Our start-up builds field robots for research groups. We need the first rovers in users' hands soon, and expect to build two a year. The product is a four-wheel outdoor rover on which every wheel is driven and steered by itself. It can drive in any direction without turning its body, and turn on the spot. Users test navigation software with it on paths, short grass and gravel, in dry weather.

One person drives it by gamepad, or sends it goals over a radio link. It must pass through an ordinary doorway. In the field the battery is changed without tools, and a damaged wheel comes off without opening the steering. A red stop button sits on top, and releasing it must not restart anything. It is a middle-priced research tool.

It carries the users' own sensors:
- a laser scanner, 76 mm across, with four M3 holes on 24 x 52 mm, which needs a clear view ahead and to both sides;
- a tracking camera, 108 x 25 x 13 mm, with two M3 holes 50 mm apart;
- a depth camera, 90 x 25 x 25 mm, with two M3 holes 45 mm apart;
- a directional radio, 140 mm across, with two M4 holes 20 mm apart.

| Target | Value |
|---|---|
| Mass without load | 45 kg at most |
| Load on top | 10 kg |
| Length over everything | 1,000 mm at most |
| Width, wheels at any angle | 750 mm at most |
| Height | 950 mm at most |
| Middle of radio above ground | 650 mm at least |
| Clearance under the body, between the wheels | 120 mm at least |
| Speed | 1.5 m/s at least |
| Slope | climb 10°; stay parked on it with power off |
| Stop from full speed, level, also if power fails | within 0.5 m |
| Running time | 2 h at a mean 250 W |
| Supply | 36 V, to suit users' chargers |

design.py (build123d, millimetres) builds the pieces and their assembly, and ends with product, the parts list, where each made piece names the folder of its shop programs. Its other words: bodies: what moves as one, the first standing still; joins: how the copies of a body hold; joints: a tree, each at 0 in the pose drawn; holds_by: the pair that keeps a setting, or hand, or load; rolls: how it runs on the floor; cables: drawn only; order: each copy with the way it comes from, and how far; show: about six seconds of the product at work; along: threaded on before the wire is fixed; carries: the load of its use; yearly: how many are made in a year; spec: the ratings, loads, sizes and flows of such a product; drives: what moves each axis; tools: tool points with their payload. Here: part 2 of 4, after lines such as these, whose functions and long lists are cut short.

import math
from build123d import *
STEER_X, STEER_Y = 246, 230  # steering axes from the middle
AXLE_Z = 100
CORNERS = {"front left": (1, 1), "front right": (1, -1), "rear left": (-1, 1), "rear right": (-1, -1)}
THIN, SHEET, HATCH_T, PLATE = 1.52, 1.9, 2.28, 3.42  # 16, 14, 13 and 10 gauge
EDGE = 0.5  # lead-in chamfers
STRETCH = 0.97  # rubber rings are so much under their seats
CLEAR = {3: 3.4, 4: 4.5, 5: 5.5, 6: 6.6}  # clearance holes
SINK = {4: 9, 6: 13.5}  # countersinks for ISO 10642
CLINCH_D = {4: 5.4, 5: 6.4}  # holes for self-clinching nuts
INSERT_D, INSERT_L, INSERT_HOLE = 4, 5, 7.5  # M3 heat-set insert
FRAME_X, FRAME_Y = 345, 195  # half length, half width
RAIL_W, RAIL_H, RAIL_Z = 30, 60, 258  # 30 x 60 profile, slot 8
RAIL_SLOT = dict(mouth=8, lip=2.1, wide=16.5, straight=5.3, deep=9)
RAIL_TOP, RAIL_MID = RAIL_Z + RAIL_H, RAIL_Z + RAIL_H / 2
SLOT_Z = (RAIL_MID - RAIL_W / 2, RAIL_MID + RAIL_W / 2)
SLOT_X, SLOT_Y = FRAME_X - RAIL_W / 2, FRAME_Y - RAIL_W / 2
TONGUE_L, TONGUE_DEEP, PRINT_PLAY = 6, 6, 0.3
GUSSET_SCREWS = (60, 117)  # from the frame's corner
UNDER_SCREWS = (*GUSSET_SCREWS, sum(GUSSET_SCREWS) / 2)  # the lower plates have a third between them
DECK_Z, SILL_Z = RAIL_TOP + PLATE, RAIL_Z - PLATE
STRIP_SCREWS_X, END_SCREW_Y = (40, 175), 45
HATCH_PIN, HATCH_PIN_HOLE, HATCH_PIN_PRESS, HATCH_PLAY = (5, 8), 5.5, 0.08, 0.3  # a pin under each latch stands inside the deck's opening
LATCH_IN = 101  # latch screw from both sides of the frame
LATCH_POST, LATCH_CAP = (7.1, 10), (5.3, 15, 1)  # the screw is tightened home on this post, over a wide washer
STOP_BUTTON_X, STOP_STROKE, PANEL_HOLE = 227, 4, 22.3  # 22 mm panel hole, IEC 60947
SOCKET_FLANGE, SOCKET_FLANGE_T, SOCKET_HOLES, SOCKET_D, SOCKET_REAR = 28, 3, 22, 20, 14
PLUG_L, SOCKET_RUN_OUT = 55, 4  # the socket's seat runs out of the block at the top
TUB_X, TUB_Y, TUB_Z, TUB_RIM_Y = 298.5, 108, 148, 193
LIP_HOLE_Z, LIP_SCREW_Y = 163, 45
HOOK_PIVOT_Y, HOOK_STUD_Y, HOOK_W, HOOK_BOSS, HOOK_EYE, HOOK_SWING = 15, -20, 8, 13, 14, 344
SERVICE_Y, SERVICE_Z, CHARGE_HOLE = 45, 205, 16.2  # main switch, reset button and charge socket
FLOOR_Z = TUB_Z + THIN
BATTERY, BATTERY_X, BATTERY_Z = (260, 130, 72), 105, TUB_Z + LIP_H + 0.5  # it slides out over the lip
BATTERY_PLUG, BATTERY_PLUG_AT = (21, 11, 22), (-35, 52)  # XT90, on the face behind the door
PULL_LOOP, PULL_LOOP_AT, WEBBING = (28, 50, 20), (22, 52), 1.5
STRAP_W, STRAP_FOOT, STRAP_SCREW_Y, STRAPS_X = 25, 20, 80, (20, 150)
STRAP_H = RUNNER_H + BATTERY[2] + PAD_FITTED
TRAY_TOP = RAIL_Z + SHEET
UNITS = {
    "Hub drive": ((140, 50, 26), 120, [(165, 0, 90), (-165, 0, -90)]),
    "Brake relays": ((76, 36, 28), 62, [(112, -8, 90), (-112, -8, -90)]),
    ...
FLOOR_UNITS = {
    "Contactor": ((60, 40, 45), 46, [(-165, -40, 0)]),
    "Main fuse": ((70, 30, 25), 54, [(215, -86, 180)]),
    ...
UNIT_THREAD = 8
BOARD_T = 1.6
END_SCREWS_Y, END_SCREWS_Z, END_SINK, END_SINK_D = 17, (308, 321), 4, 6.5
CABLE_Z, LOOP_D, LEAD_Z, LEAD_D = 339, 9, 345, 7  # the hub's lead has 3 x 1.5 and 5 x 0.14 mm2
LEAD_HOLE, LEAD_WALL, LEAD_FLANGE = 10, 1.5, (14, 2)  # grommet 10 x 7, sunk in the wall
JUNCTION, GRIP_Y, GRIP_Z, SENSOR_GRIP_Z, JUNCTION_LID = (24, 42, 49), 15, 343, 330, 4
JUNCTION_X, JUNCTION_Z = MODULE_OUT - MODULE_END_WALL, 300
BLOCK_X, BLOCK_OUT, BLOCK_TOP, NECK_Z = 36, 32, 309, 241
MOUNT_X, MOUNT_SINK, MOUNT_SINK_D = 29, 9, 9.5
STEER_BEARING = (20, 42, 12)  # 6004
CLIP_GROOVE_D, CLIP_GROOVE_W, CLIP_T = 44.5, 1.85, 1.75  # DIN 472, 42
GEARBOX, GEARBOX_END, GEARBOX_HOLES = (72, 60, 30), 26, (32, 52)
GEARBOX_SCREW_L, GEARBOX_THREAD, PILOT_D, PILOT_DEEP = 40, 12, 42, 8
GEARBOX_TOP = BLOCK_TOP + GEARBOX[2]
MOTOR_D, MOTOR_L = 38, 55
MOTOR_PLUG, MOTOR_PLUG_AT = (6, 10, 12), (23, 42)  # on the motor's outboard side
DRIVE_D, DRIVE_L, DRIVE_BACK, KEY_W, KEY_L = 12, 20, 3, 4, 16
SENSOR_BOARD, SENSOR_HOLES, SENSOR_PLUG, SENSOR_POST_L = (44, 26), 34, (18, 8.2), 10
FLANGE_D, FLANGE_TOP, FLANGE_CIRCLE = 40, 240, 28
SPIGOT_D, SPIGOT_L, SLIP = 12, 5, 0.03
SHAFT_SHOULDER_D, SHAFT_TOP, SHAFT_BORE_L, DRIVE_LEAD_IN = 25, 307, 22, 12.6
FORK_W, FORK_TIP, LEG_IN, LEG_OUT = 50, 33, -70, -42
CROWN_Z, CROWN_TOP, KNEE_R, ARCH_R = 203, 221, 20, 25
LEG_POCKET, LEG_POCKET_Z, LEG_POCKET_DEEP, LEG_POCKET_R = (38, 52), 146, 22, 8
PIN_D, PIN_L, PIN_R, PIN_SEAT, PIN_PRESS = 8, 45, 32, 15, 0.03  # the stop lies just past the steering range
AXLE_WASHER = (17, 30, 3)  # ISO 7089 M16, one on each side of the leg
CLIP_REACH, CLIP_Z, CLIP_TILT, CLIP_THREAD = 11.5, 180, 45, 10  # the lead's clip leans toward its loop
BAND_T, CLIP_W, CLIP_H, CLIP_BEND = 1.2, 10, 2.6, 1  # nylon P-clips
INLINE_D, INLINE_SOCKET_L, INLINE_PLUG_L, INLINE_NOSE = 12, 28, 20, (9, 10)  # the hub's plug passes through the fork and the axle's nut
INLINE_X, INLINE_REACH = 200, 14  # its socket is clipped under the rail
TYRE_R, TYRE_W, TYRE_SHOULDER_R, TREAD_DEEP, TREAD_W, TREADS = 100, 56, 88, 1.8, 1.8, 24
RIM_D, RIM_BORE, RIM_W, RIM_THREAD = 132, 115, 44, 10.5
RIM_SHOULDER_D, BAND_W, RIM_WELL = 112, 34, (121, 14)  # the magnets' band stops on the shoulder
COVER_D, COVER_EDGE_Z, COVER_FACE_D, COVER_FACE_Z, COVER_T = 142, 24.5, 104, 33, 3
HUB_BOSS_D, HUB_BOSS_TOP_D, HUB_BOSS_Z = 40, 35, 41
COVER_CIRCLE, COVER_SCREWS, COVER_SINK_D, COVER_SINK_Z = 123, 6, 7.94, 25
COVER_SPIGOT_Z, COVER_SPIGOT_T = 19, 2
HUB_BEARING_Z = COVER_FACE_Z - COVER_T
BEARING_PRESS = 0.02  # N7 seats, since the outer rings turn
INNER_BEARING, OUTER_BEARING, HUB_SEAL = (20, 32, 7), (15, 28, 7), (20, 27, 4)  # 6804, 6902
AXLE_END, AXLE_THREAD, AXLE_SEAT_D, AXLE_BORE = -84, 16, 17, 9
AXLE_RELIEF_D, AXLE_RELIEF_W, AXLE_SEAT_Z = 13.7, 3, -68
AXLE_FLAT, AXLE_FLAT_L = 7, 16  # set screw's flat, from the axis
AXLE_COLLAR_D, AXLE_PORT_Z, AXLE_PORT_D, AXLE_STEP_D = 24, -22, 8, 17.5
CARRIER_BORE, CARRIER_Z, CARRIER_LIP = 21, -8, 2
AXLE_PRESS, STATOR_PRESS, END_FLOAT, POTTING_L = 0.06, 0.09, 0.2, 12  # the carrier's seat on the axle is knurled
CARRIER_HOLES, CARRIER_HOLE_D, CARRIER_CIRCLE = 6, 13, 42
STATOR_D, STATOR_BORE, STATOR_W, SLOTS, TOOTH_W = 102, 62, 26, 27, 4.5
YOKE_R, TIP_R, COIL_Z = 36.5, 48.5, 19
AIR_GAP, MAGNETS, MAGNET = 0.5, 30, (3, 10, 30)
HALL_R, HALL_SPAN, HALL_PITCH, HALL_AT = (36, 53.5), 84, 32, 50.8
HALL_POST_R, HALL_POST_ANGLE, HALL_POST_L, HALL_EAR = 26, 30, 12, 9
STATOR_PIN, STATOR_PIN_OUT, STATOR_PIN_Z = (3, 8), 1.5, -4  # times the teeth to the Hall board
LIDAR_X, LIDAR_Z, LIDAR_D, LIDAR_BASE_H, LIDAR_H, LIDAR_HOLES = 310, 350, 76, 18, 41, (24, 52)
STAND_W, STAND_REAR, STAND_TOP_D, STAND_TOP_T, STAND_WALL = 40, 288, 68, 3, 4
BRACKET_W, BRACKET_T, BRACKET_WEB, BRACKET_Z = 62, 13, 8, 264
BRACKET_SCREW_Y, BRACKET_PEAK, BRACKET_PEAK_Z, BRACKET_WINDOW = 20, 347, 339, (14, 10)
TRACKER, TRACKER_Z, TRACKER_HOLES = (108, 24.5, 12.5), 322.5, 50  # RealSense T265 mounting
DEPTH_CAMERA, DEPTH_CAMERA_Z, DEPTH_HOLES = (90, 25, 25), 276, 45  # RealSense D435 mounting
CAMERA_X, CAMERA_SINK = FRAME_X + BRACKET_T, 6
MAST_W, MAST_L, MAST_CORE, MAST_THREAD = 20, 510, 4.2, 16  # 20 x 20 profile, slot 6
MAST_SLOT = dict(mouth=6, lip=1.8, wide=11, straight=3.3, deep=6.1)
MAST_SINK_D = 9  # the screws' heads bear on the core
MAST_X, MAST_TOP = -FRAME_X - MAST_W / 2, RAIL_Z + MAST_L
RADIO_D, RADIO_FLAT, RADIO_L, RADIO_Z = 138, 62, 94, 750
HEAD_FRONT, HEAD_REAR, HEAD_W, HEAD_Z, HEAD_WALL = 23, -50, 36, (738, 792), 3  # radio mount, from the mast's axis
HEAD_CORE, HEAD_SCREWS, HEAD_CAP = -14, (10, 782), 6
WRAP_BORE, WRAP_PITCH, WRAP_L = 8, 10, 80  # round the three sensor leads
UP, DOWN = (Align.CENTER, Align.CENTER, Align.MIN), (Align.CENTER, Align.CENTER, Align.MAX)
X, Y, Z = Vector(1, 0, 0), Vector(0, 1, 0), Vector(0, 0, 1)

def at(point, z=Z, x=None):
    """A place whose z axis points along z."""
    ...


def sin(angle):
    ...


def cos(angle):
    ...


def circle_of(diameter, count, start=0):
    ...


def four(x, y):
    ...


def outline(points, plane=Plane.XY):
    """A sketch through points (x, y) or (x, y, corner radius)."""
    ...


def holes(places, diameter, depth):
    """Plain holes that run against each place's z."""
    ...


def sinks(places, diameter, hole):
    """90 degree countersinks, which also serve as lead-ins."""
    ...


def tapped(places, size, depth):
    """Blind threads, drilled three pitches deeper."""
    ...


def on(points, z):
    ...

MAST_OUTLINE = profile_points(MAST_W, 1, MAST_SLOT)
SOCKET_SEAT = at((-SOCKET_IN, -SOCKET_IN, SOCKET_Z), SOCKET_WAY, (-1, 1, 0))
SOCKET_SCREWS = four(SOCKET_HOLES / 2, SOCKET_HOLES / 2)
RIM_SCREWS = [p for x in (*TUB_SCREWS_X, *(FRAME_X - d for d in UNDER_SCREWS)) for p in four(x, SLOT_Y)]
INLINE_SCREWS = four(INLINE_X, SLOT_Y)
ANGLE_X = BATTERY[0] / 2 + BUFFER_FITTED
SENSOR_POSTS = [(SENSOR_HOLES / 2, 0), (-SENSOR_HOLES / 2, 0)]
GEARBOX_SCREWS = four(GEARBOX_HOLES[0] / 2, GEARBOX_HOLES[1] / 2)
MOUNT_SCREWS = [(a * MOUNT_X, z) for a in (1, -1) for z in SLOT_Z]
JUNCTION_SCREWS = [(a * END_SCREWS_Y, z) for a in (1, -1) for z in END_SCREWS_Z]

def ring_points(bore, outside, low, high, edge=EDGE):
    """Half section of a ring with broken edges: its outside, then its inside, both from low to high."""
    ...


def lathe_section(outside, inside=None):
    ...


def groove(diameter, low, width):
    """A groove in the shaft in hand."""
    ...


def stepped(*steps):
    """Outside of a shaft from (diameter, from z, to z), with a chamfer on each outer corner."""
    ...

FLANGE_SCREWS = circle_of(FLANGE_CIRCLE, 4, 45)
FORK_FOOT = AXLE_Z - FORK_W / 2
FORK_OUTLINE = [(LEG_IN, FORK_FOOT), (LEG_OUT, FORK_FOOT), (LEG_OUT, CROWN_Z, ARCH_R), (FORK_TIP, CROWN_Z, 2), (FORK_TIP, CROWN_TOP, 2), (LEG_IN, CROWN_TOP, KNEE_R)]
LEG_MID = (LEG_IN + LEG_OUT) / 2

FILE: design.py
def make_fork():
    with BuildPart() as fork:
        extrude(outline(FORK_OUTLINE, Plane.YZ), FORK_W / 2, both=True)
        with BuildSketch(Plane.XZ):  # the leg's round end
            with Locations((0, FORK_FOOT)):
                Rectangle(FORK_W, FORK_W)
            with Locations((0, AXLE_Z)):
                Circle(FORK_W / 2, mode=Mode.SUBTRACT)
        extrude(amount=-LEG_IN, mode=Mode.SUBTRACT)
        with BuildSketch(Plane.XZ.offset(-LEG_OUT)):
            with Locations((0, LEG_POCKET_Z)):
                RectangleRounded(*LEG_POCKET, LEG_POCKET_R)
        extrude(amount=LEG_POCKET_DEEP, mode=Mode.SUBTRACT)
        axle = [at((0, LEG_OUT, AXLE_Z), Y)]
        holes(axle, AXLE_SEAT_D, LEG_OUT - LEG_IN)
        holes(axle, AXLE_WASHER[1] + 0.3, AXLE_WASHER[2])  # a steel washer takes the axle's narrow shoulder
        sinks([axle[0] * Pos(0, 0, -AXLE_WASHER[2])], AXLE_SEAT_D + 0.6, AXLE_SEAT_D)
        holes([at((FORK_W / 2 + 1, LEG_MID, AXLE_Z), X)], 8, FORK_W / 2)  # M8 set screw on the axle's flat
        holes([(0, 0, CROWN_TOP)], SPIGOT_D, SPIGOT_L + 2)
        sinks([(0, 0, CROWN_TOP)], SPIGOT_D + 2 * EDGE, SPIGOT_D)
        crown = [at((x, y, CROWN_Z), -Z) for x, y in FLANGE_SCREWS]
        holes(crown, CLEAR[6], CROWN_TOP - CROWN_Z)
        sinks(crown, SINK[6], CLEAR[6])
        holes([(0, -PIN_R, CROWN_TOP)], PIN_D - PIN_PRESS, PIN_SEAT)
        tapped([at((0, LEG_IN, CLIP_Z), -Y)], 4, CLIP_THREAD)
    return fork.part


CARRIER_TOP = STATOR_W / 2 + CARRIER_LIP
AXLE_TOP = HUB_BEARING_Z + OUTER_BEARING[2]
AXLE_OUTSIDE = stepped((AXLE_THREAD, AXLE_END, AXLE_SEAT_Z), (AXLE_SEAT_D - SLIP, AXLE_SEAT_Z, LEG_OUT), (INNER_BEARING[0], LEG_OUT, -HUB_BEARING_Z),
                       (AXLE_COLLAR_D, -HUB_BEARING_Z, CARRIER_Z), (CARRIER_BORE + AXLE_PRESS, CARRIER_Z, CARRIER_TOP),
                       (AXLE_STEP_D, CARRIER_TOP, HUB_BEARING_Z - END_FLOAT), (OUTER_BEARING[0], HUB_BEARING_Z - END_FLOAT, AXLE_TOP))
AXLE_BORE_L = AXLE_PORT_Z + AXLE_PORT_D - AXLE_END


def make_hub_axle():
    with BuildPart() as axle:
        revolve(lathe_section(AXLE_OUTSIDE), Axis.Z)
        groove(AXLE_RELIEF_D, AXLE_SEAT_Z - AXLE_RELIEF_W, AXLE_RELIEF_W)  # ends the M16 x 1.5 thread
        holes([at((0, 0, AXLE_END), -Z)], AXLE_BORE, AXLE_BORE_L)
        sinks([at((0, 0, AXLE_END), -Z)], AXLE_BORE + 2 * EDGE, AXLE_BORE)
        holes([at((AXLE_COLLAR_D / 2, 0, AXLE_PORT_Z), X)], AXLE_PORT_D, AXLE_COLLAR_D / 2)  # the leads come out here
        with Locations(at((AXLE_FLAT, 0, LEG_MID), X, Z)):
            Box(AXLE_FLAT_L, AXLE_SEAT_D, AXLE_SEAT_D, align=UP, mode=Mode.SUBTRACT)
    return axle.part


CARRIER_OUTSIDE = stepped((STATOR_BORE + STATOR_PRESS, CARRIER_Z, STATOR_W / 2), (STATOR_BORE + 2 * CARRIER_LIP, STATOR_W / 2, CARRIER_TOP))
CARRIER_INSIDE = ring_points(CARRIER_BORE, STATOR_BORE, CARRIER_Z, CARRIER_TOP)[1]
CARRIER_WINDOWS = circle_of(CARRIER_CIRCLE, CARRIER_HOLES)
HALL_POSTS = [(HALL_POST_R * cos(HALL_POST_ANGLE), a * HALL_POST_R * sin(HALL_POST_ANGLE)) for a in (1, -1)]
STATOR_PIN_SEAT = STATOR_PIN[1] - STATOR_PIN_OUT


def make_stator_carrier():
    with BuildPart() as carrier:
        revolve(lathe_section(CARRIER_OUTSIDE, CARRIER_INSIDE), Axis.Z)
        holes(on(CARRIER_WINDOWS, CARRIER_TOP), CARRIER_HOLE_D, CARRIER_TOP - CARRIER_Z)
        tapped([at(p, -Z) for p in on(HALL_POSTS, CARRIER_Z)], 3, UNIT_THREAD)
        holes([at((0, -STATOR_BORE / 2 - 1, STATOR_PIN_Z), -Y)], STATOR_PIN[0] - PIN_PRESS, STATOR_PIN_SEAT + 1)
    return carrier.part


RIM_SECTION = (ring_points(RIM_BORE, RIM_D, -RIM_W / 2, RIM_W / 2)[0],
               [*ring_points(RIM_SHOULDER_D, RIM_D, -RIM_W / 2, 0)[1][:2], (RIM_SHOULDER_D / 2, -BAND_W / 2), (RIM_BORE / 2, -BAND_W / 2), *ring_points(RIM_BORE, RIM_D, 0, RIM_W / 2)[1][2:]])
COVER_HOLES = circle_of(COVER_CIRCLE, COVER_SCREWS, 30)


def make_wheel_rim():  # +z inboard
    with BuildPart() as rim:
        revolve(lathe_section(*RIM_SECTION), Axis.Z)
        groove(RIM_WELL[0], -RIM_WELL[1] / 2, RIM_WELL[1])
        tapped([at((x, y, a * RIM_W / 2), Z * a) for x, y in COVER_HOLES for a in (1, -1)], 4, RIM_THREAD)
    return rim.part


def cover_outside(bore):
    return stepped((bore - 2 * SLIP, COVER_SPIGOT_Z, RIM_W / 2), (COVER_D, RIM_W / 2, COVER_EDGE_Z))[:-2] + [
        (COVER_D / 2, COVER_EDGE_Z), (COVER_FACE_D / 2, COVER_FACE_Z), (HUB_BOSS_D / 2, COVER_FACE_Z), (HUB_BOSS_TOP_D / 2, HUB_BOSS_Z)]


def cover_room(bore, bearing):
    room, seat = bore / 2 - COVER_SPIGOT_T, (bearing[1] - BEARING_PRESS) / 2
    return [(room, COVER_SPIGOT_Z), (room, HUB_BEARING_Z - COVER_T), (COVER_FACE_D / 2 - COVER_T, HUB_BEARING_Z),
            (seat + EDGE, HUB_BEARING_Z), (seat, HUB_BEARING_Z + EDGE), (seat, AXLE_TOP)]


CAP_ROOM_R, CAP_ROOM_Z = OUTER_BEARING[1] / 2 - 2, AXLE_TOP + 1.5
OUTER_COVER_SECTION = (cover_outside(RIM_SHOULDER_D),
                       cover_room(RIM_SHOULDER_D, OUTER_BEARING) + [(CAP_ROOM_R, AXLE_TOP), (CAP_ROOM_R, CAP_ROOM_Z), (0, CAP_ROOM_Z), (0, HUB_BOSS_Z)])
INNER_COVER_SECTION = (cover_outside(RIM_BORE),
                       cover_room(RIM_BORE, INNER_BEARING) + [(HUB_SEAL[1] / 2, AXLE_TOP), (HUB_SEAL[1] / 2, HUB_BOSS_Z - EDGE), (HUB_SEAL[1] / 2 + EDGE, HUB_BOSS_Z)])


def hub_cover(section):
    with BuildPart() as cover:
        revolve(lathe_section(*section), Axis.Z)
        holes(on(COVER_HOLES, COVER_FACE_Z), CLEAR[4], COVER_FACE_Z - RIM_W / 2)
        holes(on(COVER_HOLES, COVER_FACE_Z), COVER_SINK_D, COVER_FACE_Z - COVER_SINK_Z)
    return cover.part


def make_outer_cover():
    return hub_cover(OUTER_COVER_SECTION)


def make_inner_cover():
    return hub_cover(INNER_COVER_SECTION)


def make_hall_board():
    with BuildPart() as pcb:
        with BuildSketch() as pcb_outline:
            Circle(HALL_R[1])
            Circle(HALL_R[0], mode=Mode.SUBTRACT)
            reach = 2 * HALL_R[1]
            add(outline([(0, 0), *[(reach * cos(HALL_SPAN / 2), a * reach * sin(HALL_SPAN / 2)) for a in (-1, 1)]]), mode=Mode.INTERSECT)
            with PolarLocations((HALL_POST_R + HALL_R[0]) / 2 + 1, 2, -HALL_POST_ANGLE, 2 * HALL_POST_ANGLE, endpoint=True):
                SlotCenterToCenter(HALL_R[0] + 2 - HALL_POST_R, HALL_EAR)  # ears for the posts
            fillet([v for v in pcb_outline.vertices() if abs(Vector(v).length - HALL_R[0]) < 0.01 and abs(v.Y) < HALL_R[0] * sin(HALL_SPAN / 2 - 1)], 1.2)
        extrude(amount=BOARD_T)
        holes(on(HALL_POSTS, BOARD_T), 3.2, BOARD_T)
    return pcb.part


# ================================================================ sensor mounts and mast
LIDAR_SCREWS = four(LIDAR_HOLES[0] / 2, LIDAR_HOLES[1] / 2)
CAMERA_SCREWS = [(a * span / 2, z) for span, z in ((TRACKER_HOLES, TRACKER_Z), (DEPTH_HOLES, DEPTH_CAMERA_Z)) for a in (1, -1)]
BRACKET_SCREWS = [(a * BRACKET_SCREW_Y, SLOT_Z[1]) for a in (1, -1)]
RADIO_SCREWS = [(a * HEAD_SCREWS[0], HEAD_SCREWS[1]) for a in (1, -1)]


def make_lidar_stand():
    rear, front = STAND_REAR - LIDAR_X, FRAME_X - LIDAR_X
    with BuildPart() as stand:
        extrude(outline([(rear, STAND_W / 2, 8), (rear, -STAND_W / 2, 8), (front, -STAND_W / 2, 2), (front, STAND_W / 2, 2)], Plane.XY.offset(DECK_Z)), LIDAR_Z - DECK_Z)
        with Locations((0, 0, LIDAR_Z)):
            Cylinder(STAND_TOP_D / 2, STAND_TOP_T, align=DOWN)
        with BuildSketch(Plane.XY.offset(DECK_Z)):
            RectangleRounded(2 * (-rear - STAND_WALL), STAND_W - 2 * STAND_WALL, 4)
        extrude(amount=LIDAR_Z - STAND_TOP_T - DECK_Z, mode=Mode.SUBTRACT)
        holes(on(LIDAR_SCREWS, LIDAR_Z), CLEAR[3], STAND_TOP_T)
        holes([at((front, 0, BRACKET_PEAK_Z), X)], INSERT_D, INSERT_HOLE)
    return stand.part


def make_camera_bracket():
    """x across the rover, y from the ground, z forward from the rail."""
    half, shoulder = BRACKET_W / 2, TRACKER_Z + TRACKER[1] / 2 - 4
    with BuildPart() as bracket:
        extrude(outline([(-half, BRACKET_Z, 3), (half, BRACKET_Z, 3), (half, shoulder, 2), (STAND_W / 2 + 2, shoulder), (7, BRACKET_PEAK, 3),
                         (-7, BRACKET_PEAK, 3), (-STAND_W / 2 - 2, shoulder), (-half, shoulder, 2)]), BRACKET_WEB)
        with BuildSketch():  # a pad for each camera
            with Locations((0, TRACKER_Z - 2), (0, DEPTH_CAMERA_Z)):
                RectangleRounded(BRACKET_W, 18, 2)
        extrude(amount=BRACKET_T)
        with Locations((0, SLOT_Z[1] - BRACKET_WINDOW[1] / 2, 0)):
            Box(*BRACKET_WINDOW, BRACKET_WEB, align=UP, mode=Mode.SUBTRACT)
        holes(on(BRACKET_SCREWS, BRACKET_WEB), CLEAR[5], BRACKET_WEB)
        holes([(0, BRACKET_PEAK_Z, BRACKET_WEB)], CLEAR[3], BRACKET_WEB)
        holes(on(CAMERA_SCREWS, BRACKET_T), CLEAR[3], BRACKET_T)
        holes(on(CAMERA_SCREWS, CAMERA_SINK), END_SINK_D, CAMERA_SINK)
    return bracket.part


def make_mast():
    with BuildPart() as mast:
        with BuildSketch():
            add(outline(MAST_OUTLINE))
            Circle(MAST_CORE / 2, mode=Mode.SUBTRACT)
        extrude(amount=MAST_L)
        screws = [at((-MAST_W / 2, 0, z - RAIL_Z), -X) for z in SLOT_Z]
        holes(screws, CLEAR[5], MAST_W)
        holes(screws, MAST_SINK_D, MAST_SLOT["deep"])
        holes([(0, 0, MAST_L)], 5, MAST_THREAD)  # M5 in the core
    return mast.part


def make_radio_mount():
    low, high = HEAD_Z
    with BuildPart() as mount:
        extrude(outline([(x, a * HEAD_W / 2, 2) for x, a in ((HEAD_FRONT, 1), (HEAD_REAR, 1), (HEAD_REAR, -1), (HEAD_FRONT, -1))], Plane.XY.offset(low)), high - low)
        with Locations((HEAD_REAR, 0, low + HEAD_WALL)):  # open at the rear, where the radio's screws go in
            Box(HEAD_CORE - HEAD_REAR, HEAD_W - 2 * HEAD_WALL, high - low - 2 * HEAD_WALL, align=(Align.MIN, Align.CENTER, Align.MIN), mode=Mode.SUBTRACT)
        with Locations((0, 0, MAST_TOP)):
            Box(MAST_W + 2 * PRINT_PLAY, MAST_W + 2 * PRINT_PLAY, MAST_TOP - low, align=DOWN, mode=Mode.SUBTRACT)
        holes([(0, 0, high)], CLEAR[5], high - MAST_TOP)
        holes([(0, 0, high)], MOUNT_SINK_D, high - MAST_TOP - HEAD_CAP)
        holes([at((HEAD_FRONT, y, z), X) for y, z in RADIO_SCREWS], CLEAR[4], HEAD_FRONT - HEAD_CORE)
    return mount.part


# ================================================================ bought units
def make_tyre():
    side, bead = TYRE_W / 2, COVER_D / 2 + 0.3
    crown = ((side - 1) ** 2 + (TYRE_R - TYRE_SHOULDER_R) ** 2) / (2 * (TYRE_R - TYRE_SHOULDER_R))
    with BuildPart() as sipes:  # one pitch of the tread, on both sides
        with BuildSketch(Plane.YZ.offset(TYRE_SHOULDER_R - 6)):
            SlotArc(ThreePointArc((-20, 3), (0, 14), (8, side + 2), mode=Mode.PRIVATE), TREAD_W)
            SlotArc(ThreePointArc((-9, 17), (-5.5, 23), (-4, side + 2), mode=Mode.PRIVATE), TREAD_W)
            mirror(about=Plane.XZ)
        extrude(amount=TYRE_R)
        Torus(TYRE_R - crown, crown - TREAD_DEEP, rotation=(0, 0, 180), mode=Mode.SUBTRACT)
    with BuildPart() as tyre:
        with BuildSketch(Plane.XZ):
            with BuildLine():
                ThreePointArc((TYRE_SHOULDER_R, side - 1), (TYRE_R, 0), (TYRE_SHOULDER_R, 1 - side))
                for a in (1, -1):
                    ThreePointArc((TYRE_SHOULDER_R, a * (side - 1)), (TYRE_SHOULDER_R - 7, a * side), (bead, a * COVER_EDGE_Z))
                    Polyline((bead, a * COVER_EDGE_Z), (bead, a * RIM_W / 2), (STRETCH * RIM_D / 2, a * RIM_W / 2), (STRETCH * RIM_D / 2, 0))
            make_face()
            with Locations((TYRE_R, 0)):
                Rectangle(2 * TREAD_DEEP, TREAD_W, mode=Mode.SUBTRACT)
        revolve(axis=Axis.Z)
        with PolarLocations(0, TREADS):
            add(sipes.part, mode=Mode.SUBTRACT)
    return tyre.part


def make_stator():
    with BuildPart() as stator:
        with BuildSketch():
            Circle(STATOR_D / 2)
            Circle(TIP_R, mode=Mode.SUBTRACT)
            with PolarLocations(TIP_R, SLOTS, 180 / SLOTS):
                Rectangle(8, 2, mode=Mode.SUBTRACT)  # slot openings
            Circle(YOKE_R)
            with PolarLocations((YOKE_R + TIP_R) / 2, SLOTS):
                Rectangle(TIP_R - YOKE_R + 1, TOOTH_W)
            Circle(STATOR_BORE / 2, mode=Mode.SUBTRACT)
            with Locations((0, -STATOR_BORE / 2)):
                Rectangle(STATOR_PIN[0] + 2 * SLIP, 2 * STATOR_PIN_OUT + 0.4, mode=Mode.SUBTRACT)  # keyway
        extrude(amount=STATOR_W / 2, both=True)
    return stator.part


def make_winding():
    root, tip = YOKE_R + 0.5, TIP_R - 1
    with BuildPart() as coil:
        for radius in (root, tip):
            with BuildSketch(Plane.YZ.offset(radius)):
                RectangleRounded(2 * radius * math.tan(math.pi / SLOTS) - 0.5, 2 * COIL_Z, 3)
        loft()
        Box(STATOR_D, TOOTH_W, STATOR_W, mode=Mode.SUBTRACT)
    with BuildPart() as winding:
        with PolarLocations(0, SLOTS):
            add(coil.part)
        revolve(lathe_section(*ring_points(2 * root - 6, 2 * root + 2, -COIL_Z + 1, -COIL_Z + 4)), Axis.Z)  # the coils' connections
    return winding.part


def make_magnet_ring():
    face = STATOR_D / 2 + AIR_GAP
    with BuildPart() as ring:
        revolve(lathe_section(*ring_points(2 * (face + MAGNET[0]), RIM_BORE - 0.04, -BAND_W / 2, BAND_W / 2)), Axis.Z)
        with PolarLocations(face + MAGNET[0] / 2, MAGNETS):
            Box(*MAGNET)
    return ring.part


def race_diameter(size):
    return size[0] + 0.32 * (size[1] - size[0])


def inner_ring(size):
    return ring(size[0], race_diameter(size), size[2])


def outer_ring(size):
    with BuildPart() as part:
        Cylinder(size[1] / 2, size[2], align=UP)
        holes([(0, 0, size[2])], race_diameter(size) + 0.1, size[2])
        holes([(0, 0, size[2]), (0, 0, 0.3)], size[1] - 0.25 * (size[1] - size[0]), 0.3)  # the seals lie back
    return part.part


def ring(bore, outside, height):
    with BuildPart() as part:
        Cylinder(outside / 2, height, align=UP)
        holes([(0, 0, height)], bore, height)
    return part.part


def spring_washer(size, fitted):
    """Pressed to its fitted height: its edges bear on z = 0, and its crown lies below."""
    bore, outside, thickness = size
    with BuildPart() as washer:
        with BuildSketch(Plane.XZ):
            with BuildLine():
                for drop in (0, thickness):
                    ThreePointArc((-outside / 2, -drop), (0, thickness - fitted - drop), (outside / 2, -drop))
                for side in (1, -1):
                    Line((side * outside / 2, 0), (side * outside / 2, -thickness))
            make_face()
        extrude(amount=outside, both=True)
        Cylinder(outside / 2 - 0.05, outside, mode=Mode.INTERSECT)
        Cylinder(bore / 2, outside, mode=Mode.SUBTRACT)
    return washer.part


def make_circlip():
    with BuildPart() as clip:
        with BuildSketch():
            Circle(CLIP_GROOVE_D / 2)
            with Locations((1, 0)):
                Circle(CLIP_GROOVE_D / 2 - 3.2, mode=Mode.SUBTRACT)
            with Locations((18, 6), (18, -6)):
                Circle(3)
                Circle(1.25, mode=Mode.SUBTRACT)
            with Locations((CLIP_GROOVE_D / 2, 0)):
                Rectangle(12, 6.4, mode=Mode.SUBTRACT)
        extrude(amount=CLIP_T)
    return clip.part


def make_v_ring():
    """Its lip presses on the neck, which lies at z = 0."""
    r = STRETCH * FLANGE_D / 2
    with BuildPart() as seal:
        revolve(outline([(r, -7), (r + 4.5, -7), (r + 4.5, -3.5), (r + 2, -3), (r + 5.5, -0.4), (r + 5.5, 0.8), (r + 4, 0.8), (r, -2.2)], Plane.XZ), Axis.Z)
    return seal.part


def make_shaft_nut():
    """DIN 981 KM4."""
    bore = STEER_BEARING[0] / 2
    with BuildPart() as nut:
        revolve(outline([(bore, 0), (13, 0), (16, 1.7), (16, 6), (bore, 6)], Plane.XZ), Axis.Z)
        with PolarLocations(16, 4, 45):
            Box(4, 4, 12, mode=Mode.SUBTRACT)
    return nut.part


def make_gearbox():
    """Mounting face on z = 0, the motor toward -x."""
    with BuildPart() as case:
        with BuildSketch():
            with Locations((GEARBOX_END - GEARBOX[0] / 2, 0)):
                RectangleRounded(*GEARBOX[:2], 5)
        extrude(amount=GEARBOX[2])
        Cylinder(PILOT_D / 2 - 0.05, 1.5, align=DOWN)  # pilot
        holes([(0, 0, GEARBOX[2])], DRIVE_D + 0.1, GEARBOX[2] + 1.5)
        holes(on(GEARBOX_SCREWS, GEARBOX[2]), CLEAR[4], GEARBOX[2])
        holes(on(SENSOR_POSTS, GEARBOX[2]), 3, UNIT_THREAD)
    return case.part


MOTOR_SOCKET = at((MOTOR_PLUG_AT[0], 0, MOTOR_PLUG_AT[1]), -Z, X)
MOTOR_PLUG_NOSE = (MOTOR_PLUG[0] - 2, MOTOR_PLUG[1] - 2, 7)


def make_steering_motor():
    with BuildPart() as motor:
        Cylinder(MOTOR_D / 2, MOTOR_L, align=UP)
        fillet(motor.edges().sort_by(Axis.Z)[-1], 2)
        Cylinder(6.5, MOTOR_L + 3, align=UP)
        with Locations(MOTOR_SOCKET * Pos(-1, 0)):
            Box(MOTOR_PLUG[0] + 4, MOTOR_PLUG[1] + 2, 10, align=DOWN)  # socket
        with Locations(MOTOR_SOCKET):
            Box(*MOTOR_PLUG_NOSE, align=DOWN, mode=Mode.SUBTRACT)
    return motor.part


def make_motor_plug():
    width, height, length = MOTOR_PLUG_NOSE
    with BuildPart() as plug:
        Box(*MOTOR_PLUG, align=UP)
        chamfer(plug.edges().filter_by(Axis.Z).group_by(Axis.X)[-1], 1)  # keyed
        Box(width + 0.04, height, length, align=DOWN)  # its contacts grip
    return plug.part


def make_gearbox_shaft():
    with BuildPart() as shaft:
        revolve(lathe_section(stepped((DRIVE_D - SLIP, -DRIVE_L, GEARBOX[2] + DRIVE_BACK))), Axis.Z)
        with Locations((DRIVE_D / 2 - 0.5, 0, SHAFT_TOP - BLOCK_TOP - 0.5)):
            Box(KEY_W, KEY_W - SLIP, KEY_L, align=DOWN)  # DIN 6885 key
    return shaft.part

def make_junction_box():
    """Its back lies on the module's end wall at x = 0. It is wired and shut on the bench, and all four of its leads end in plugs."""
    with BuildPart() as box:
        Box(*JUNCTION, align=(Align.MAX, Align.CENTER, Align.MIN))
        chamfer(box.edges().filter_by(Axis.X), 2)
        holes([at((0, y, z - JUNCTION_Z), X) for y, z in JUNCTION_SCREWS], 3, UNIT_THREAD)
        holes([at((0, 0, CABLE_Z - JUNCTION_Z), X)], LOOP_D, 10)  # cord grips
        holes([at((-JUNCTION[0], a * GRIP_Y, GRIP_Z - JUNCTION_Z), -X) for a in (1, -1)], LEAD_D, 8)
        holes([at((-JUNCTION[0], 0, SENSOR_GRIP_Z - JUNCTION_Z), -X)], 3, 8)
        with Locations(*[(JUNCTION_LID - JUNCTION[0], a * JUNCTION[1] / 2, 0) for a in (1, -1)]):
            Box(0.4, 1, JUNCTION[2], align=UP, mode=Mode.SUBTRACT)  # the lid's seam
    return box.part


def make_loop_socket():
    with BuildPart() as socket:
        with BuildSketch():
            RectangleRounded(SOCKET_FLANGE, SOCKET_FLANGE, 3)
        extrude(amount=SOCKET_FLANGE_T)
        Cylinder(SOCKET_D / 2, 14, align=UP)
        Cylinder(SOCKET_D / 2, SOCKET_REAR, align=DOWN)
        holes(on(SOCKET_SCREWS, SOCKET_FLANGE_T), 3.2, SOCKET_FLANGE_T)
    return socket.part


PLUG_SLEEVE = (20, 37)


def make_loop_plug():
    low, high = PLUG_SLEEVE
    with BuildPart() as plug:
        revolve(outline([(SOCKET_D / 2, 6), (12.5, 6), (12.5, low), (11, low), (11, high), (12, high), (12, PLUG_L - 7), (9, PLUG_L),
                         (LOOP_D / 2, PLUG_L), (LOOP_D / 2, high), (0, high), (0, 14), (SOCKET_D / 2, 14)], Plane.XZ), Axis.Z)
        with Locations((0, 0, 6), (0, 0, high + 1)):
            with PolarLocations(13, 10):
                Cylinder(1.8, low - 7, align=UP, mode=Mode.SUBTRACT)  # grip flutes of the coupling ring and the gland nut
    return plug.part


def make_plug_sleeve():
    with BuildPart() as sleeve:
        revolve(lathe_section(ring_points(22, 28, *PLUG_SLEEVE, 1.5)[0], [(11, z) for z in PLUG_SLEEVE]), Axis.Z)
    return sleeve.part


def make_dust_cap():
    with BuildPart() as cap:
        Cylinder(12, 9, align=DOWN)
        fillet(cap.edges().sort_by(Axis.Z)[-1], 2)
        holes([at((0, 0, -9), -Z)], SOCKET_D, 7)
        Cylinder(3, 5, align=UP)
    return cap.part


def p_clip(diameter, reach):
    """The lead runs along y above x = 0, and the screw stands at x = reach."""
    r, bend, end = (diameter + BAND_T) / 2, CLIP_BEND + BAND_T / 2, reach + CLIP_W / 2
    loop_z, leg_z = r + BAND_T / 2, CLIP_H - BAND_T / 2
    fall = math.degrees(math.asin((loop_z - leg_z - bend) / (r + bend)))
    bend_x = (r + bend) * cos(fall)
    with BuildPart() as clip:
        with BuildLine(Plane.XZ) as path:
            Line((end, BAND_T / 2), (0, BAND_T / 2))
            CenterArc((0, loop_z), r, -90, -270 - fall)
            CenterArc((bend_x, leg_z + bend), bend, 180 - fall, 90 + fall)
            Line((bend_x, leg_z), (end, leg_z))
        with BuildSketch(Plane(origin=(end, 0, BAND_T / 2), x_dir=Y, z_dir=-X)):
            Rectangle(CLIP_W, BAND_T)
        sweep(path=path.line)
        holes([(reach, 0, CLIP_H)], 4.4, CLIP_H)
        fillet(clip.edges().filter_by(Axis.Z).group_by(Axis.X)[-1], 0.4 * CLIP_W)
    return clip.part


def make_hub_socket():
    """Its mouth on z = 0."""
    with BuildPart() as socket:
        Cylinder(INLINE_D / 2, INLINE_SOCKET_L, align=DOWN)
        chamfer(socket.edges().sort_by(Axis.Z)[0], 3, 2)
        holes([(0, 0, 0)], *INLINE_NOSE)
    return socket.part


def make_hub_plug():
    with BuildPart() as plug:
        Cylinder(INLINE_D / 2, INLINE_PLUG_L, align=UP)
        chamfer(plug.edges().sort_by(Axis.Z)[-1], 3, 2)
        Cylinder(INLINE_NOSE[0] / 2 + 0.02, INLINE_NOSE[1], align=DOWN)  # its seal grips
    return plug.part


def make_lead_grommet():
    """The wall's outer face lies on z = 0."""
    with BuildPart() as grommet:
        with Locations((0, 0, -LEAD_WALL / 2)):
            Cylinder(LEAD_FLANGE[0] / 2, LEAD_WALL + 2 * LEAD_FLANGE[1])
            Cylinder(LEAD_D / 2, LEAD_WALL + 2 * LEAD_FLANGE[1], mode=Mode.SUBTRACT)
        groove(LEAD_HOLE, -LEAD_WALL, LEAD_WALL)
    return grommet.part


def make_lidar_base():
    with BuildPart() as base:
        Cylinder(LIDAR_D / 2, LIDAR_BASE_H, align=UP)
        chamfer(base.edges().filter_by(GeomType.CIRCLE), 1.5)
        holes([(0, 0, LIDAR_BASE_H)], 30.1, 8)
        holes(on(LIDAR_SCREWS, 6), 3, 6)
    return base.part


def make_lidar_head():
    with BuildPart() as head:
        with Locations((0, 0, LIDAR_BASE_H + 0.5)):
            Cylinder(LIDAR_D / 2 - 1.5, LIDAR_H - LIDAR_BASE_H - 0.5, align=UP)
            fillet(head.edges().sort_by(Axis.Z)[-1], 8)
            Cylinder(15, 8.5, align=DOWN)
        with BuildSketch(Plane.YZ.offset(LIDAR_D / 2 - 15)):
            with Locations((0, LIDAR_BASE_H + 9)):
                SlotOverall(54, 10)  # optical window
        extrude(amount=15, mode=Mode.SUBTRACT)
    return head.part


USB_TONGUE, USB_Z, USB_L = (8.4, 2.6, 6.5), 6, 22
CAMERA_RIM, GLASS_T, TRACKER_GLASS, DEPTH_GLASS = 3.5, 1.5, 84, 83


def window(size, length):
    """A camera's glass, which ends near its +x end."""
    with BuildSketch() as glass:
        with Locations(((size[0] - length) / 2 - CAMERA_RIM, 0)):
            SlotOverall(length, size[1] - 2 * CAMERA_RIM)
    return glass.sketch


def camera(size, corner, span, glass):
    """Its back on z = 0, with the USB socket in its -x end."""
    with BuildPart() as case:
        with BuildSketch():
            RectangleRounded(*size[:2], corner)
        extrude(amount=size[2])
        chamfer(case.edges().group_by(Axis.Z)[-1], 1)
        extrude(Pos(0, 0, size[2]) * window(size, glass), -GLASS_T, mode=Mode.SUBTRACT)
        holes([(a * span / 2, 0, 4) for a in (1, -1)], 3, 4)
        with Locations(at((-size[0] / 2, 0, USB_Z), -X, Y)):
            Box(*USB_TONGUE, align=DOWN, mode=Mode.SUBTRACT)
    return case.part


def camera_glass(size, length, lenses):
    with BuildPart() as glass:
        extrude(window(size, length), -GLASS_T)
        for x, diameter in lenses:
            holes([(x, 0, 0)], diameter, 0.8)
    return glass.part


def make_tracking_camera():
    return camera(TRACKER, 3, TRACKER_HOLES, TRACKER_GLASS)


def make_tracking_glass():
    return camera_glass(TRACKER, TRACKER_GLASS, [(-23, 13), (41, 13)])


def make_depth_camera():
    return camera(DEPTH_CAMERA, 12, DEPTH_HOLES, DEPTH_GLASS)


def make_depth_glass():
    return camera_glass(DEPTH_CAMERA, DEPTH_GLASS, [(-32, 9), (-11, 12), (18, 9), (33, 8)])


def make_usb_plug():
    with BuildPart() as plug:
        Box(13, 8, USB_L, align=UP)
        chamfer(plug.edges().group_by(Axis.Z)[-1], 1.5)
        Box(USB_TONGUE[0], USB_TONGUE[1] + 0.04, USB_TONGUE[2], align=DOWN)  # the shell's springs grip
    return plug.part


RADIO_PORT = (14, -RADIO_FLAT)  # its network socket, underneath


def make_radio():
    """Its back on z = 0, y up: a drum that is flattened to a hexagon toward the back, with a rib on each corner."""
    r = RADIO_D / 2
    with BuildPart() as radio:
        with BuildSketch(Plane.XZ):
            with BuildLine():
                Polyline((0, RADIO_L - 14), (0, 0), (r, 0), (r, RADIO_L - 8))
                ThreePointArc((r, RADIO_L - 8), (r - 6, RADIO_L), (r - 14, RADIO_L - 2))
                SagittaArc((r - 14, RADIO_L - 2), (0, RADIO_L - 14), 2.5)  # dished face
            make_face()
        revolve(axis=Axis.Z)
        for z, flat in ((0, RADIO_FLAT), (RADIO_L, r + 2)):
            with BuildSketch(Plane.XY.offset(z)):
                RegularPolygon(flat, 6, major_radius=False)
        loft(mode=Mode.INTERSECT)
        with PolarLocations(r - 3, 6):
            Box(10, 9, RADIO_L - 9, align=UP)  # ribs
        holes([at((-r * cos(30), -r * sin(30), 9), (-cos(30), -sin(30), 0))], 9, 11)  # earth screw's recess
        holes([(y, z - RADIO_Z, 10) for y, z in RADIO_SCREWS], 4, 10)
        holes([at((0, -r, RADIO_PORT[0]), -Y)], 7, 18)
    return radio.part


def panel_unit(front, thread, rear_l, bore=0):
    """A bezel on z = 0 and a threaded body behind it."""
    with BuildPart() as unit:
        Cylinder(front[0] / 2, front[1], align=UP)
        chamfer(unit.edges().sort_by(Axis.Z)[-1], 1)
        Cylinder(thread / 2, 12, align=DOWN)
        Cylinder(thread / 2 - 1.5, rear_l, align=DOWN)
        if bore:
            holes([(0, 0, front[1])], bore, 10)
    return unit.part


def make_stop_button():
    return panel_unit((27, 7), 22, 36, 14.1)


def make_stop_head():
    with BuildPart() as head:
        revolve(outline([(0, STOP_STROKE - 3), (7, STOP_STROKE - 3), (7, 12), (18, 13, 2), (18, 19, 3), (0, 22)], Plane.XZ), Axis.Z)
    return head.part


def make_main_switch():
    with BuildPart() as switch:
        add(panel_unit((40, 8), 22, 40, 10.1))
        holes([(0, 0, 0.05)], 13.1, 2.1)  # holds the knob's collar
    return switch.part


def make_switch_knob():
    with BuildPart() as knob:
        with Locations((0, 0, 8.5)):
            Box(10, 36, 12, align=UP)
            fillet(knob.edges().filter_by(Axis.Z), 4)
            Cylinder(5, 10.5, align=DOWN)
        Cylinder(6.5, 2, align=DOWN)
    return knob.part


def make_charge_socket():
    return panel_unit((19, 6), 16, 20, 12)


RESET_BARREL = 16  # barrel thread, major diameter
RESET_HEAD = 18  # head diameter
RESET_HEAD_H = 2  # head height
RESET_BUTTON = 12  # button diameter
RESET_RAISE = 0.3  # how far the button stands above the head
RESET_TRAVEL = 2.5  # button travel
RESET_THREAD_L = 15  # threaded length behind the panel's front
RESET_DEPTH = 26  # depth behind the panel's front, without the tabs
RESET_TABS = [[-4.0, 0], [0, 0], [4.0, 0]]  # tabs' places, x and y
RESET_TAB_L = 7  # tab length
RESET_NUT = 18  # nut across flats
RESET_PANEL = 2  # panel thickness for which the nut is drawn
RESET_RING = []  # diameter of the light ring, on lit sizes


def make_reset_body():
    with BuildPart() as body:
        with Locations((0, 0, RESET_HEAD_H / 2)):
            Cylinder(RESET_HEAD / 2, RESET_HEAD_H)
        chamfer(body.edges().sort_by(Axis.Z)[-1], 0.8)
        with Locations((0, 0, -RESET_THREAD_L / 2)):
            Cylinder(RESET_BARREL / 2, RESET_THREAD_L)
        with Locations((0, 0, -RESET_DEPTH / 2)):
            Cylinder(RESET_BARREL / 2 - 1, RESET_DEPTH)  # plastic switch block
        with Locations(*[(x, y, -RESET_DEPTH - RESET_TAB_L / 2) for x, y in RESET_TABS]):
            Box(0.5, 2.2 if RESET_BARREL < 14 else 2.8, RESET_TAB_L)
        with Locations(*[Location((x, y, -RESET_DEPTH - RESET_TAB_L + 2), (0, 90, 0)) for x, y in RESET_TABS]):
            Cylinder(0.6, 1, mode=Mode.SUBTRACT)
        for ring in RESET_RING:  # light ring round the button
            with Locations((0, 0, RESET_HEAD_H)):
                Cylinder(ring / 2, 0.5, mode=Mode.SUBTRACT)
        with Locations((0, 0, RESET_HEAD_H - 2.6 - RESET_TRAVEL)):
            Cylinder(RESET_BUTTON / 2 + 0.1, 9, align=(Align.CENTER, Align.CENTER, Align.MIN), mode=Mode.SUBTRACT)
    return body.part


def make_reset_button():
    with BuildPart() as button:
        with Locations((0, 0, RESET_HEAD_H - 2.5)):
            Cylinder(RESET_BUTTON / 2, 2.5 + RESET_RAISE, align=(Align.CENTER, Align.CENTER, Align.MIN))
        fillet(button.edges().sort_by(Axis.Z)[-1], 0.25)
    return button.part


def make_reset_nut():
    with BuildPart() as nut:
        with BuildSketch(Plane.XY.offset(-RESET_PANEL)):
            RegularPolygon(RESET_NUT / 2, 6, major_radius=False)
            Circle(RESET_BARREL / 2 + 0.04, mode=Mode.SUBTRACT)
        extrude(amount=-3)
    return nut.part


GROMMET_HOLE = 25  # hole in the panel
GROMMET_T = 2  # panel thickness
GROMMET_BORE = 19  # bore, for the cable
GROMMET_OD = 31  # flange diameter
GROMMET_F = 2  # flange thickness, each side
GROMMET_H = 6  # height over all
GROMMET_SKIN = 0  # skin that closes the bore at the outer face, 0 if open


def make_grommet_grommet():
    with BuildPart() as grommet:
        with Locations((0, 0, GROMMET_F / 2), (0, 0, -GROMMET_T - GROMMET_F / 2)):
            Cylinder(GROMMET_OD / 2, GROMMET_F)
        fillet(grommet.edges(), 0.4 * GROMMET_F)
        with Locations((0, 0, -GROMMET_T / 2)):
            Cylinder(GROMMET_HOLE / 2, GROMMET_T)  # the groove that the panel sits in
        with Locations((0, 0, GROMMET_F - GROMMET_SKIN)):
            Cylinder(GROMMET_BORE / 2, GROMMET_H - GROMMET_SKIN, align=(Align.CENTER, Align.CENTER, Align.MAX), mode=Mode.SUBTRACT)
        rims = grommet.edges().filter_by(GeomType.CIRCLE).filter_by(lambda e: abs(e.radius - GROMMET_BORE / 2) < 0.01).sort_by(Axis.Z)
        fillet(rims[:1] if GROMMET_SKIN else rims, 0.2 * GROMMET_F)
    return grommet.part


BATTERY_SOCKET = at((BATTERY[0] / 2, *BATTERY_PLUG_AT), X, Y)


def make_battery():
    with BuildPart() as pack:
        Box(*BATTERY, align=UP)
        fillet(pack.edges(), 5)
        with Locations(BATTERY_SOCKET):
            Box(BATTERY_PLUG[0] - 3, BATTERY_PLUG[1] - 3, 10, align=DOWN, mode=Mode.SUBTRACT)
        reach, width, height = PULL_LOOP
        with BuildSketch(Plane.XY.offset(PULL_LOOP_AT[1])):  # pull loop
            with Locations((BATTERY[0] / 2, PULL_LOOP_AT[0])):
                SlotOverall(2 * reach, width)
                SlotOverall(2 * (reach - WEBBING), width - 2 * WEBBING, mode=Mode.SUBTRACT)
        extrude(amount=height / 2, both=True)
    return pack.part


def make_battery_plug():
    with BuildPart() as plug:
        Box(*BATTERY_PLUG, align=UP)
        chamfer(plug.edges().filter_by(Axis.Z).group_by(Axis.X)[0], 3)  # keyed
        Box(BATTERY_PLUG[0] - 3, BATTERY_PLUG[1] - 2.96, 10, align=DOWN)  # its contacts grip
    return plug.part


def pad(size):
    with BuildPart() as part:
        Box(*size, align=DOWN)
    return part.part


def electric_unit(name, fins=0, terminals=0):
    """A cased unit with two M4 holes in its base, fins on top and a row of terminals along its +y edge."""
    (length, width, height), span, _ = {**UNITS, **FLOOR_UNITS}[name]
    with BuildPart() as unit:
        Box(length, width, height, align=UP)
        fillet(unit.edges().filter_by(Axis.Z), 3)
        if fins:
            with Locations((0, -8, height)):
                with GridLocations((length - 8) / fins, 0, fins, 1):
                    Box(3, width, 7, align=DOWN, mode=Mode.SUBTRACT)
        if terminals:
            holes([((k - (terminals - 1) / 2) * (length - 12) / terminals, width / 2 - 4, height) for k in range(terminals)], 4.5, 3)
        holes([(a * span / 2, 0, UNIT_THREAD) for a in (1, -1)], 4, UNIT_THREAD)
    return unit.part


COMPUTER_HALF, COMPUTER_PORT_Z = UNITS["Computer"][0][0] / 2, 13.5
USB_PORTS = {"lidar": -34, "depth": -18, "tracker": -2, "controller": 14}
COMPUTER_PORTS = {**{name: at((COMPUTER_HALF, y, COMPUTER_PORT_Z), X, Y) for name, y in USB_PORTS.items()},
                  **{name: at((-COMPUTER_HALF, y, COMPUTER_PORT_Z), -X, Y) for name, y in (("network", 5), ("supply", 25))}}


def make_computer():
    with BuildPart() as computer:
        add(electric_unit("Computer", 14))
        for name, port in COMPUTER_PORTS.items():
            with Locations(port):
                Box(*(USB_TONGUE if name in USB_PORTS else (13, 6, 2)), align=DOWN, mode=Mode.SUBTRACT)
    return computer.part


def make_spiral_wrap():
    with BuildPart() as wrap:
        with BuildSketch(Plane.XZ):
            with Locations((WRAP_BORE / 2, 0)):
                Rectangle(0.8, 0.6 * WRAP_PITCH, align=(Align.MIN, Align.MIN))
        sweep(path=Helix(WRAP_PITCH, WRAP_L, WRAP_BORE / 2), is_frenet=True)
    return wrap.part


# ================================================================ standard parts
def screw(kind, size, length):
    """ISO 4762 cap, ISO 7380 button, ISO 10642 countersunk, or a pan head tapping screw."""
    r, lead = size / 2, 0.12 * size
    shank = [(0, -length), (r - lead, -length), (r, lead - length)]
    if kind == "ISO4762":
        rim, top, key = {3: 5.5, 4: 7, 5: 8.5}[size] / 2, size, {3: 2.5, 4: 3, 5: 4}[size]
        head = [(r, 0), (rim, 0), (rim, 0.9 * top), (0.9 * rim, top), (0, top)]
    elif kind == "ISO10642":
        rim, top, key = 1.12 * size, 0, {4: 2.5, 6: 4}[size]
        head = [(r, r - rim), (rim, 0), (0, 0)]
    else:
        rim, top, key = 0.95 * size, (0.55 if kind == "ISO7380" else 0.8) * size, 0.6 * size
        head = [(r, 0), (rim, 0), (rim, 0.3 * top), (0.55 * rim, top), (0, top)]
    with BuildPart() as part:
        revolve(outline(shank + head, Plane.XZ), Axis.Z)
        with BuildSketch(Plane.XY.offset(top)):
            RegularPolygon(key / 2, 6, major_radius=False)
        extrude(amount=-0.42 * size, mode=Mode.SUBTRACT)
    return part.part


def make_set_screw():
    with BuildPart() as part:
        revolve(lathe_section(stepped((8, -16, 0))), Axis.Z)
        with BuildSketch():
            RegularPolygon(2, 6, major_radius=False)
        extrude(amount=-4.5, mode=Mode.SUBTRACT)
    return part.part


THUMB_L, THUMB_HEAD, THUMB_DISC, THUMB_H, THUMB_COLLAR, THUMB_KNURLS = 8, 20, 4, 11.5, 10, 57  # M5, DIN 464


def make_thumb_screw():
    with BuildPart() as part:
        revolve(lathe_section(stepped((5, -THUMB_L, 0), (THUMB_COLLAR, 0, THUMB_H - THUMB_DISC), (THUMB_HEAD, THUMB_H - THUMB_DISC, THUMB_H))), Axis.Z)
        with Locations((0, 0, THUMB_H)), PolarLocations(THUMB_HEAD / 2, THUMB_KNURLS):
            Box(0.6, 0.6, THUMB_DISC, rotation=(0, 0, 45), align=DOWN, mode=Mode.SUBTRACT)
    return part.part


def nut(size, flats, height, collar=0):
    with BuildPart() as part:
        with BuildSketch():
            RegularPolygon(flats / 2, 6, major_radius=False)
        extrude(amount=height)
        if collar:
            Cylinder(0.47 * flats, height + collar, align=UP)
        holes([(0, 0, height + collar)], size, height + collar)
    return part.part


POST_M = 3  # both threads, major diameter
POST_PITCH = 0.5  # thread pitch
POST_L = 8  # length of the hexagon, the height that it gives to the controller
POST_STUD = 6  # stud length
POST_AF = 5.5  # width across flats
POST_DEPTH = 6  # female thread depth


def post(length):
    up, down = (Align.CENTER, Align.CENTER, Align.MIN), (Align.CENTER, Align.CENTER, Align.MAX)
    with BuildPart() as standoff:
        Cylinder(0.59 * POST_AF, length, align=up)
        chamfer(standoff.edges().filter_by(GeomType.CIRCLE), 0.08 * POST_AF)  # turned ends, which cut the hexagon's corners
        with BuildSketch():
            RegularPolygon(POST_AF / 2, 6, major_radius=False, rotation=30)
        extrude(amount=length, mode=Mode.INTERSECT)
        with Locations((0, 0, length)):
            Cylinder(POST_M / 2, POST_DEPTH, align=down, mode=Mode.SUBTRACT)  # female thread, at its major diameter
        Cylinder(POST_M / 2 - 0.65 * POST_PITCH, 1.5 * POST_PITCH, align=down)  # undercut
        with Locations((0, 0, -1.5 * POST_PITCH)):
            Cylinder(POST_M / 2, POST_STUD - 1.5 * POST_PITCH, align=down)  # stud
        chamfer(standoff.edges().group_by(Axis.Z)[0], 0.6 * POST_PITCH)
    return standoff.part


def make_insert():
    with BuildPart() as insert:
        Cylinder(INSERT_D / 2, INSERT_L, align=DOWN)
        holes([(0, 0, 0)], 3, INSERT_L)
    return insert.part


def clinch_nut(size):
    with BuildPart() as part:
        Cylinder({4: 7.9, 5: 8.7}[size] / 2, 2, align=UP)
        Cylinder(CLINCH_D[size] / 2, 0.9, align=DOWN)
        holes([(0, 0, 2)], size, 2.9)
    return part.part


def pin(diameter, length):
    with BuildPart() as part:
        revolve(lathe_section(stepped((diameter, 0, length))), Axis.Z)
    return part.part


def make_hatch_pin():
    """Its head is flush with the sheet's face at z = 0."""
    (diameter, length), shank = HATCH_PIN, (HATCH_PIN_HOLE + HATCH_PIN_PRESS) / 2
    with BuildPart() as part:
        revolve(lathe_section([(diameter / 2 - 1, -length), (diameter / 2, 2 - length), (diameter / 2, -HATCH_T), (shank, -HATCH_T), (shank, 0)]), Axis.Z)
    return part.part


def slot_nut(size, length=7.8):
    """T-nut or block nut for slot 8: its shoulders on z = 0, the slot along x. Its leaf presses on the slot's floor, and keeps it where it is put."""
    end, floor, leaf = length / 2, RAIL_SLOT["lip"] - RAIL_SLOT["deep"] - 0.02, 0.4
    with BuildPart() as part:
        extrude(outline([(-8, 0), (-8, -2.4), (-6.2, -4.2), (6.2, -4.2), (8, -2.4), (8, 0)], Plane.YZ), length / 2, both=True)
        Box(length, 7.8, 1.6, align=UP)
        extrude(outline([(end, -4), (end, floor), (-end, floor), (-end, floor + leaf), (end - leaf, floor + leaf), (end - leaf, -4)], Plane.XZ), 2, both=True)
        holes([(0, 0, 1.6)], size, 5.8)
    return part.part


# ================================================================ places
SIGNS = list(CORNERS.values())
ENDS = [Rot(0, 0, 0), Rot(0, 0, 180)]
STRUTS = [Location((a * STEER_X, b * STEER_Y, 0), (0, 0, 0 if b > 0 else 180)) for a, b in SIGNS]  # y outboard
HANDS = [a * b for a, b in SIGNS]
MODULES = [Location((a * STEER_X, b * STEER_Y, 0), (0, 0, 0 if a > 0 else 180)) for a, b in SIGNS]  # x toward the rover's end
HUBS = [strut * at((0, 0, AXLE_Z), Y, X) for strut in STRUTS]
FLIP = Rot(180, 0, 0)
FRAME_CORNERS = [Location((a * FRAME_X, b * FRAME_Y, 0), (0, 0, {(1, 1): 0, (-1, 1): 90, (-1, -1): 180, (1, -1): -90}[a, b])) for a, b in SIGNS]
SOCKETS = [corner * SOCKET_SEAT for corner in FRAME_CORNERS]
FRONT = at((FRAME_X, 0, 0), X, Y)
DOOR, REAR_WALL = at((TUB_X, 0, 0), X, Y), at((-TUB_X, 0, 0), -X, -Y)
TRACKER_AT, DEPTH_AT = FRONT * Pos(0, TRACKER_Z, BRACKET_T), FRONT * Pos(0, DEPTH_CAMERA_Z, BRACKET_T)
STOP_BUTTON = Pos(STOP_BUTTON_X, 0, DECK_Z + HATCH_T)
MAIN_SWITCH, RESET_AT, CHARGE_SOCKET = (REAR_WALL * Pos(a * SERVICE_Y, SERVICE_Z, THIN) for a in (1, 0, -1))
CAP_AT = (SLOT_X, -SLOT_Y, 197)  # its chain hangs from the corner's screw
LATCH = Location((-LATCH_IN, -LATCH_IN, DECK_Z), (0, 0, 45))
LATCH_TOP = LATCH * Pos(0, 0, LATCH_POST[1] - PLATE)
BUSH = DOOR * Pos(HOOK_PIVOT_Y, LIP_HOLE_Z, 0)
HOOK = BUSH * Pos(0, 0, THIN)
BATTERY_AT = Pos(BATTERY_X, 0, BATTERY_Z)
ANGLES = [BATTERY_AT * end * Pos(ANGLE_X, 0, 0) for end in ENDS]  # front, rear
STRAPS = [Pos(x, 0, FLOOR_Z + STRAP_H) for x in STRAPS_X]
WRAP = at((76, -9, 361), (80, -22, -8), (22, 80, 0))
CONTROLLER_Z = TRAY_TOP + POST_L
SENSOR_Z, SHAFT_END_Z = GEARBOX_TOP + SENSOR_POST_L, GEARBOX_TOP + DRIVE_BACK
MOTORS = [strut * at((hand * (GEARBOX_END - GEARBOX[0]), 0, BLOCK_TOP + GEARBOX[2] / 2), -X * hand, Y) for strut, hand in zip(STRUTS, HANDS)]
HALL_Z = CARRIER_Z - HALL_POST_L - BOARD_T
LEAD_CLIPS = [strut * at((0, LEG_IN, CLIP_Z), -Y, (-hand * cos(CLIP_TILT), 0, sin(CLIP_TILT))) for strut, hand in zip(STRUTS, HANDS)]
INLINE_CLIPS = [at((a * INLINE_X, b * SLOT_Y, SILL_Z - THIN), -Z, Y * b) for a, b in SIGNS]
INLINE_Z = SILL_Z - THIN - INLINE_D / 2 - BAND_T
INLINES = [at((a * (INLINE_X + INLINE_SOCKET_L / 2 - 2), b * (SLOT_Y - INLINE_REACH), INLINE_Z), X * a, Y) for a, b in SIGNS]  # the sockets' mouths

# Slot nuts by rail (left, right, front, rear): a point on the rail's face and the face's normal.
GUSSET_SCREWS_X, GUSSET_SCREWS_Y = [FRAME_X - d for d in GUSSET_SCREWS], [FRAME_Y - d for d in GUSSET_SCREWS]
SIDE_TOP = [((a * x, SLOT_Y, RAIL_TOP), Z) for a in (1, -1) for x in (*STRIP_SCREWS_X, *GUSSET_SCREWS_X)]
END_TOP = [((SLOT_X, a * y, RAIL_TOP), Z) for a in (1, -1) for y in (END_SCREW_Y, *GUSSET_SCREWS_Y)]
SIDE_UNDER = [((x, y, RAIL_Z), -Z) for x, y in RIM_SCREWS if y > 0]
END_UNDER = [((SLOT_X, a * y, RAIL_Z), -Z) for a in (1, -1) for y in (END_SCREW_Y, *(FRAME_Y - d for d in UNDER_SCREWS))]
SIDE_CLIPS = [((x, y, RAIL_Z), -Z) for x, y in INLINE_SCREWS if y > 0]
SIDE_FACE = [((a * STEER_X + x, FRAME_Y, z), Y) for a in (1, -1) for x, z in MOUNT_SCREWS]
FRONT_FACE = [((FRAME_X, y, z), X) for y, z in BRACKET_SCREWS]
REAR_FACE = [((FRAME_X, 0, z), X) for z in SLOT_Z]
M4_NUTS = [(ENDS[0], X, SIDE_TOP + SIDE_CLIPS), (ENDS[1], X, SIDE_TOP + SIDE_CLIPS), (ENDS[0], Y, END_TOP), (ENDS[1], Y, END_TOP)]
BLOCK_NUTS = [(ENDS[0], X, SIDE_FACE), (ENDS[1], X, SIDE_FACE), (ENDS[0], Y, []), (ENDS[1], Y, [])]
M5_NUTS = [(ENDS[0], X, SIDE_UNDER), (ENDS[1], X, SIDE_UNDER), (ENDS[0], Y, END_UNDER + FRONT_FACE), (ENDS[1], Y, END_UNDER + REAR_FACE)]


def slot_places(rails):
    return [end * at(Vector(point) - normal * RAIL_SLOT["lip"], normal, along) for end, along, spots in rails for point, normal in spots]


def over(spots, thickness):
    """Screws that reach slot nuts through this thickness, on a rail and on the one opposite."""
    return [end * at(Vector(point) + normal * thickness, normal) for end in ENDS for point, normal in spots]


def plate_places(y):
    """A side plate with its middle at y, in each module."""
    return [strut * at((0, y + hand * SHEET / 2, 0), -Y * hand, X * hand) for strut, hand in zip(STRUTS, HANDS)]


def side_places(screws, y):
    return [strut * at((hand * x, y, z), Y * math.copysign(1, y)) for strut, hand in zip(STRUTS, HANDS) for x, z in screws]
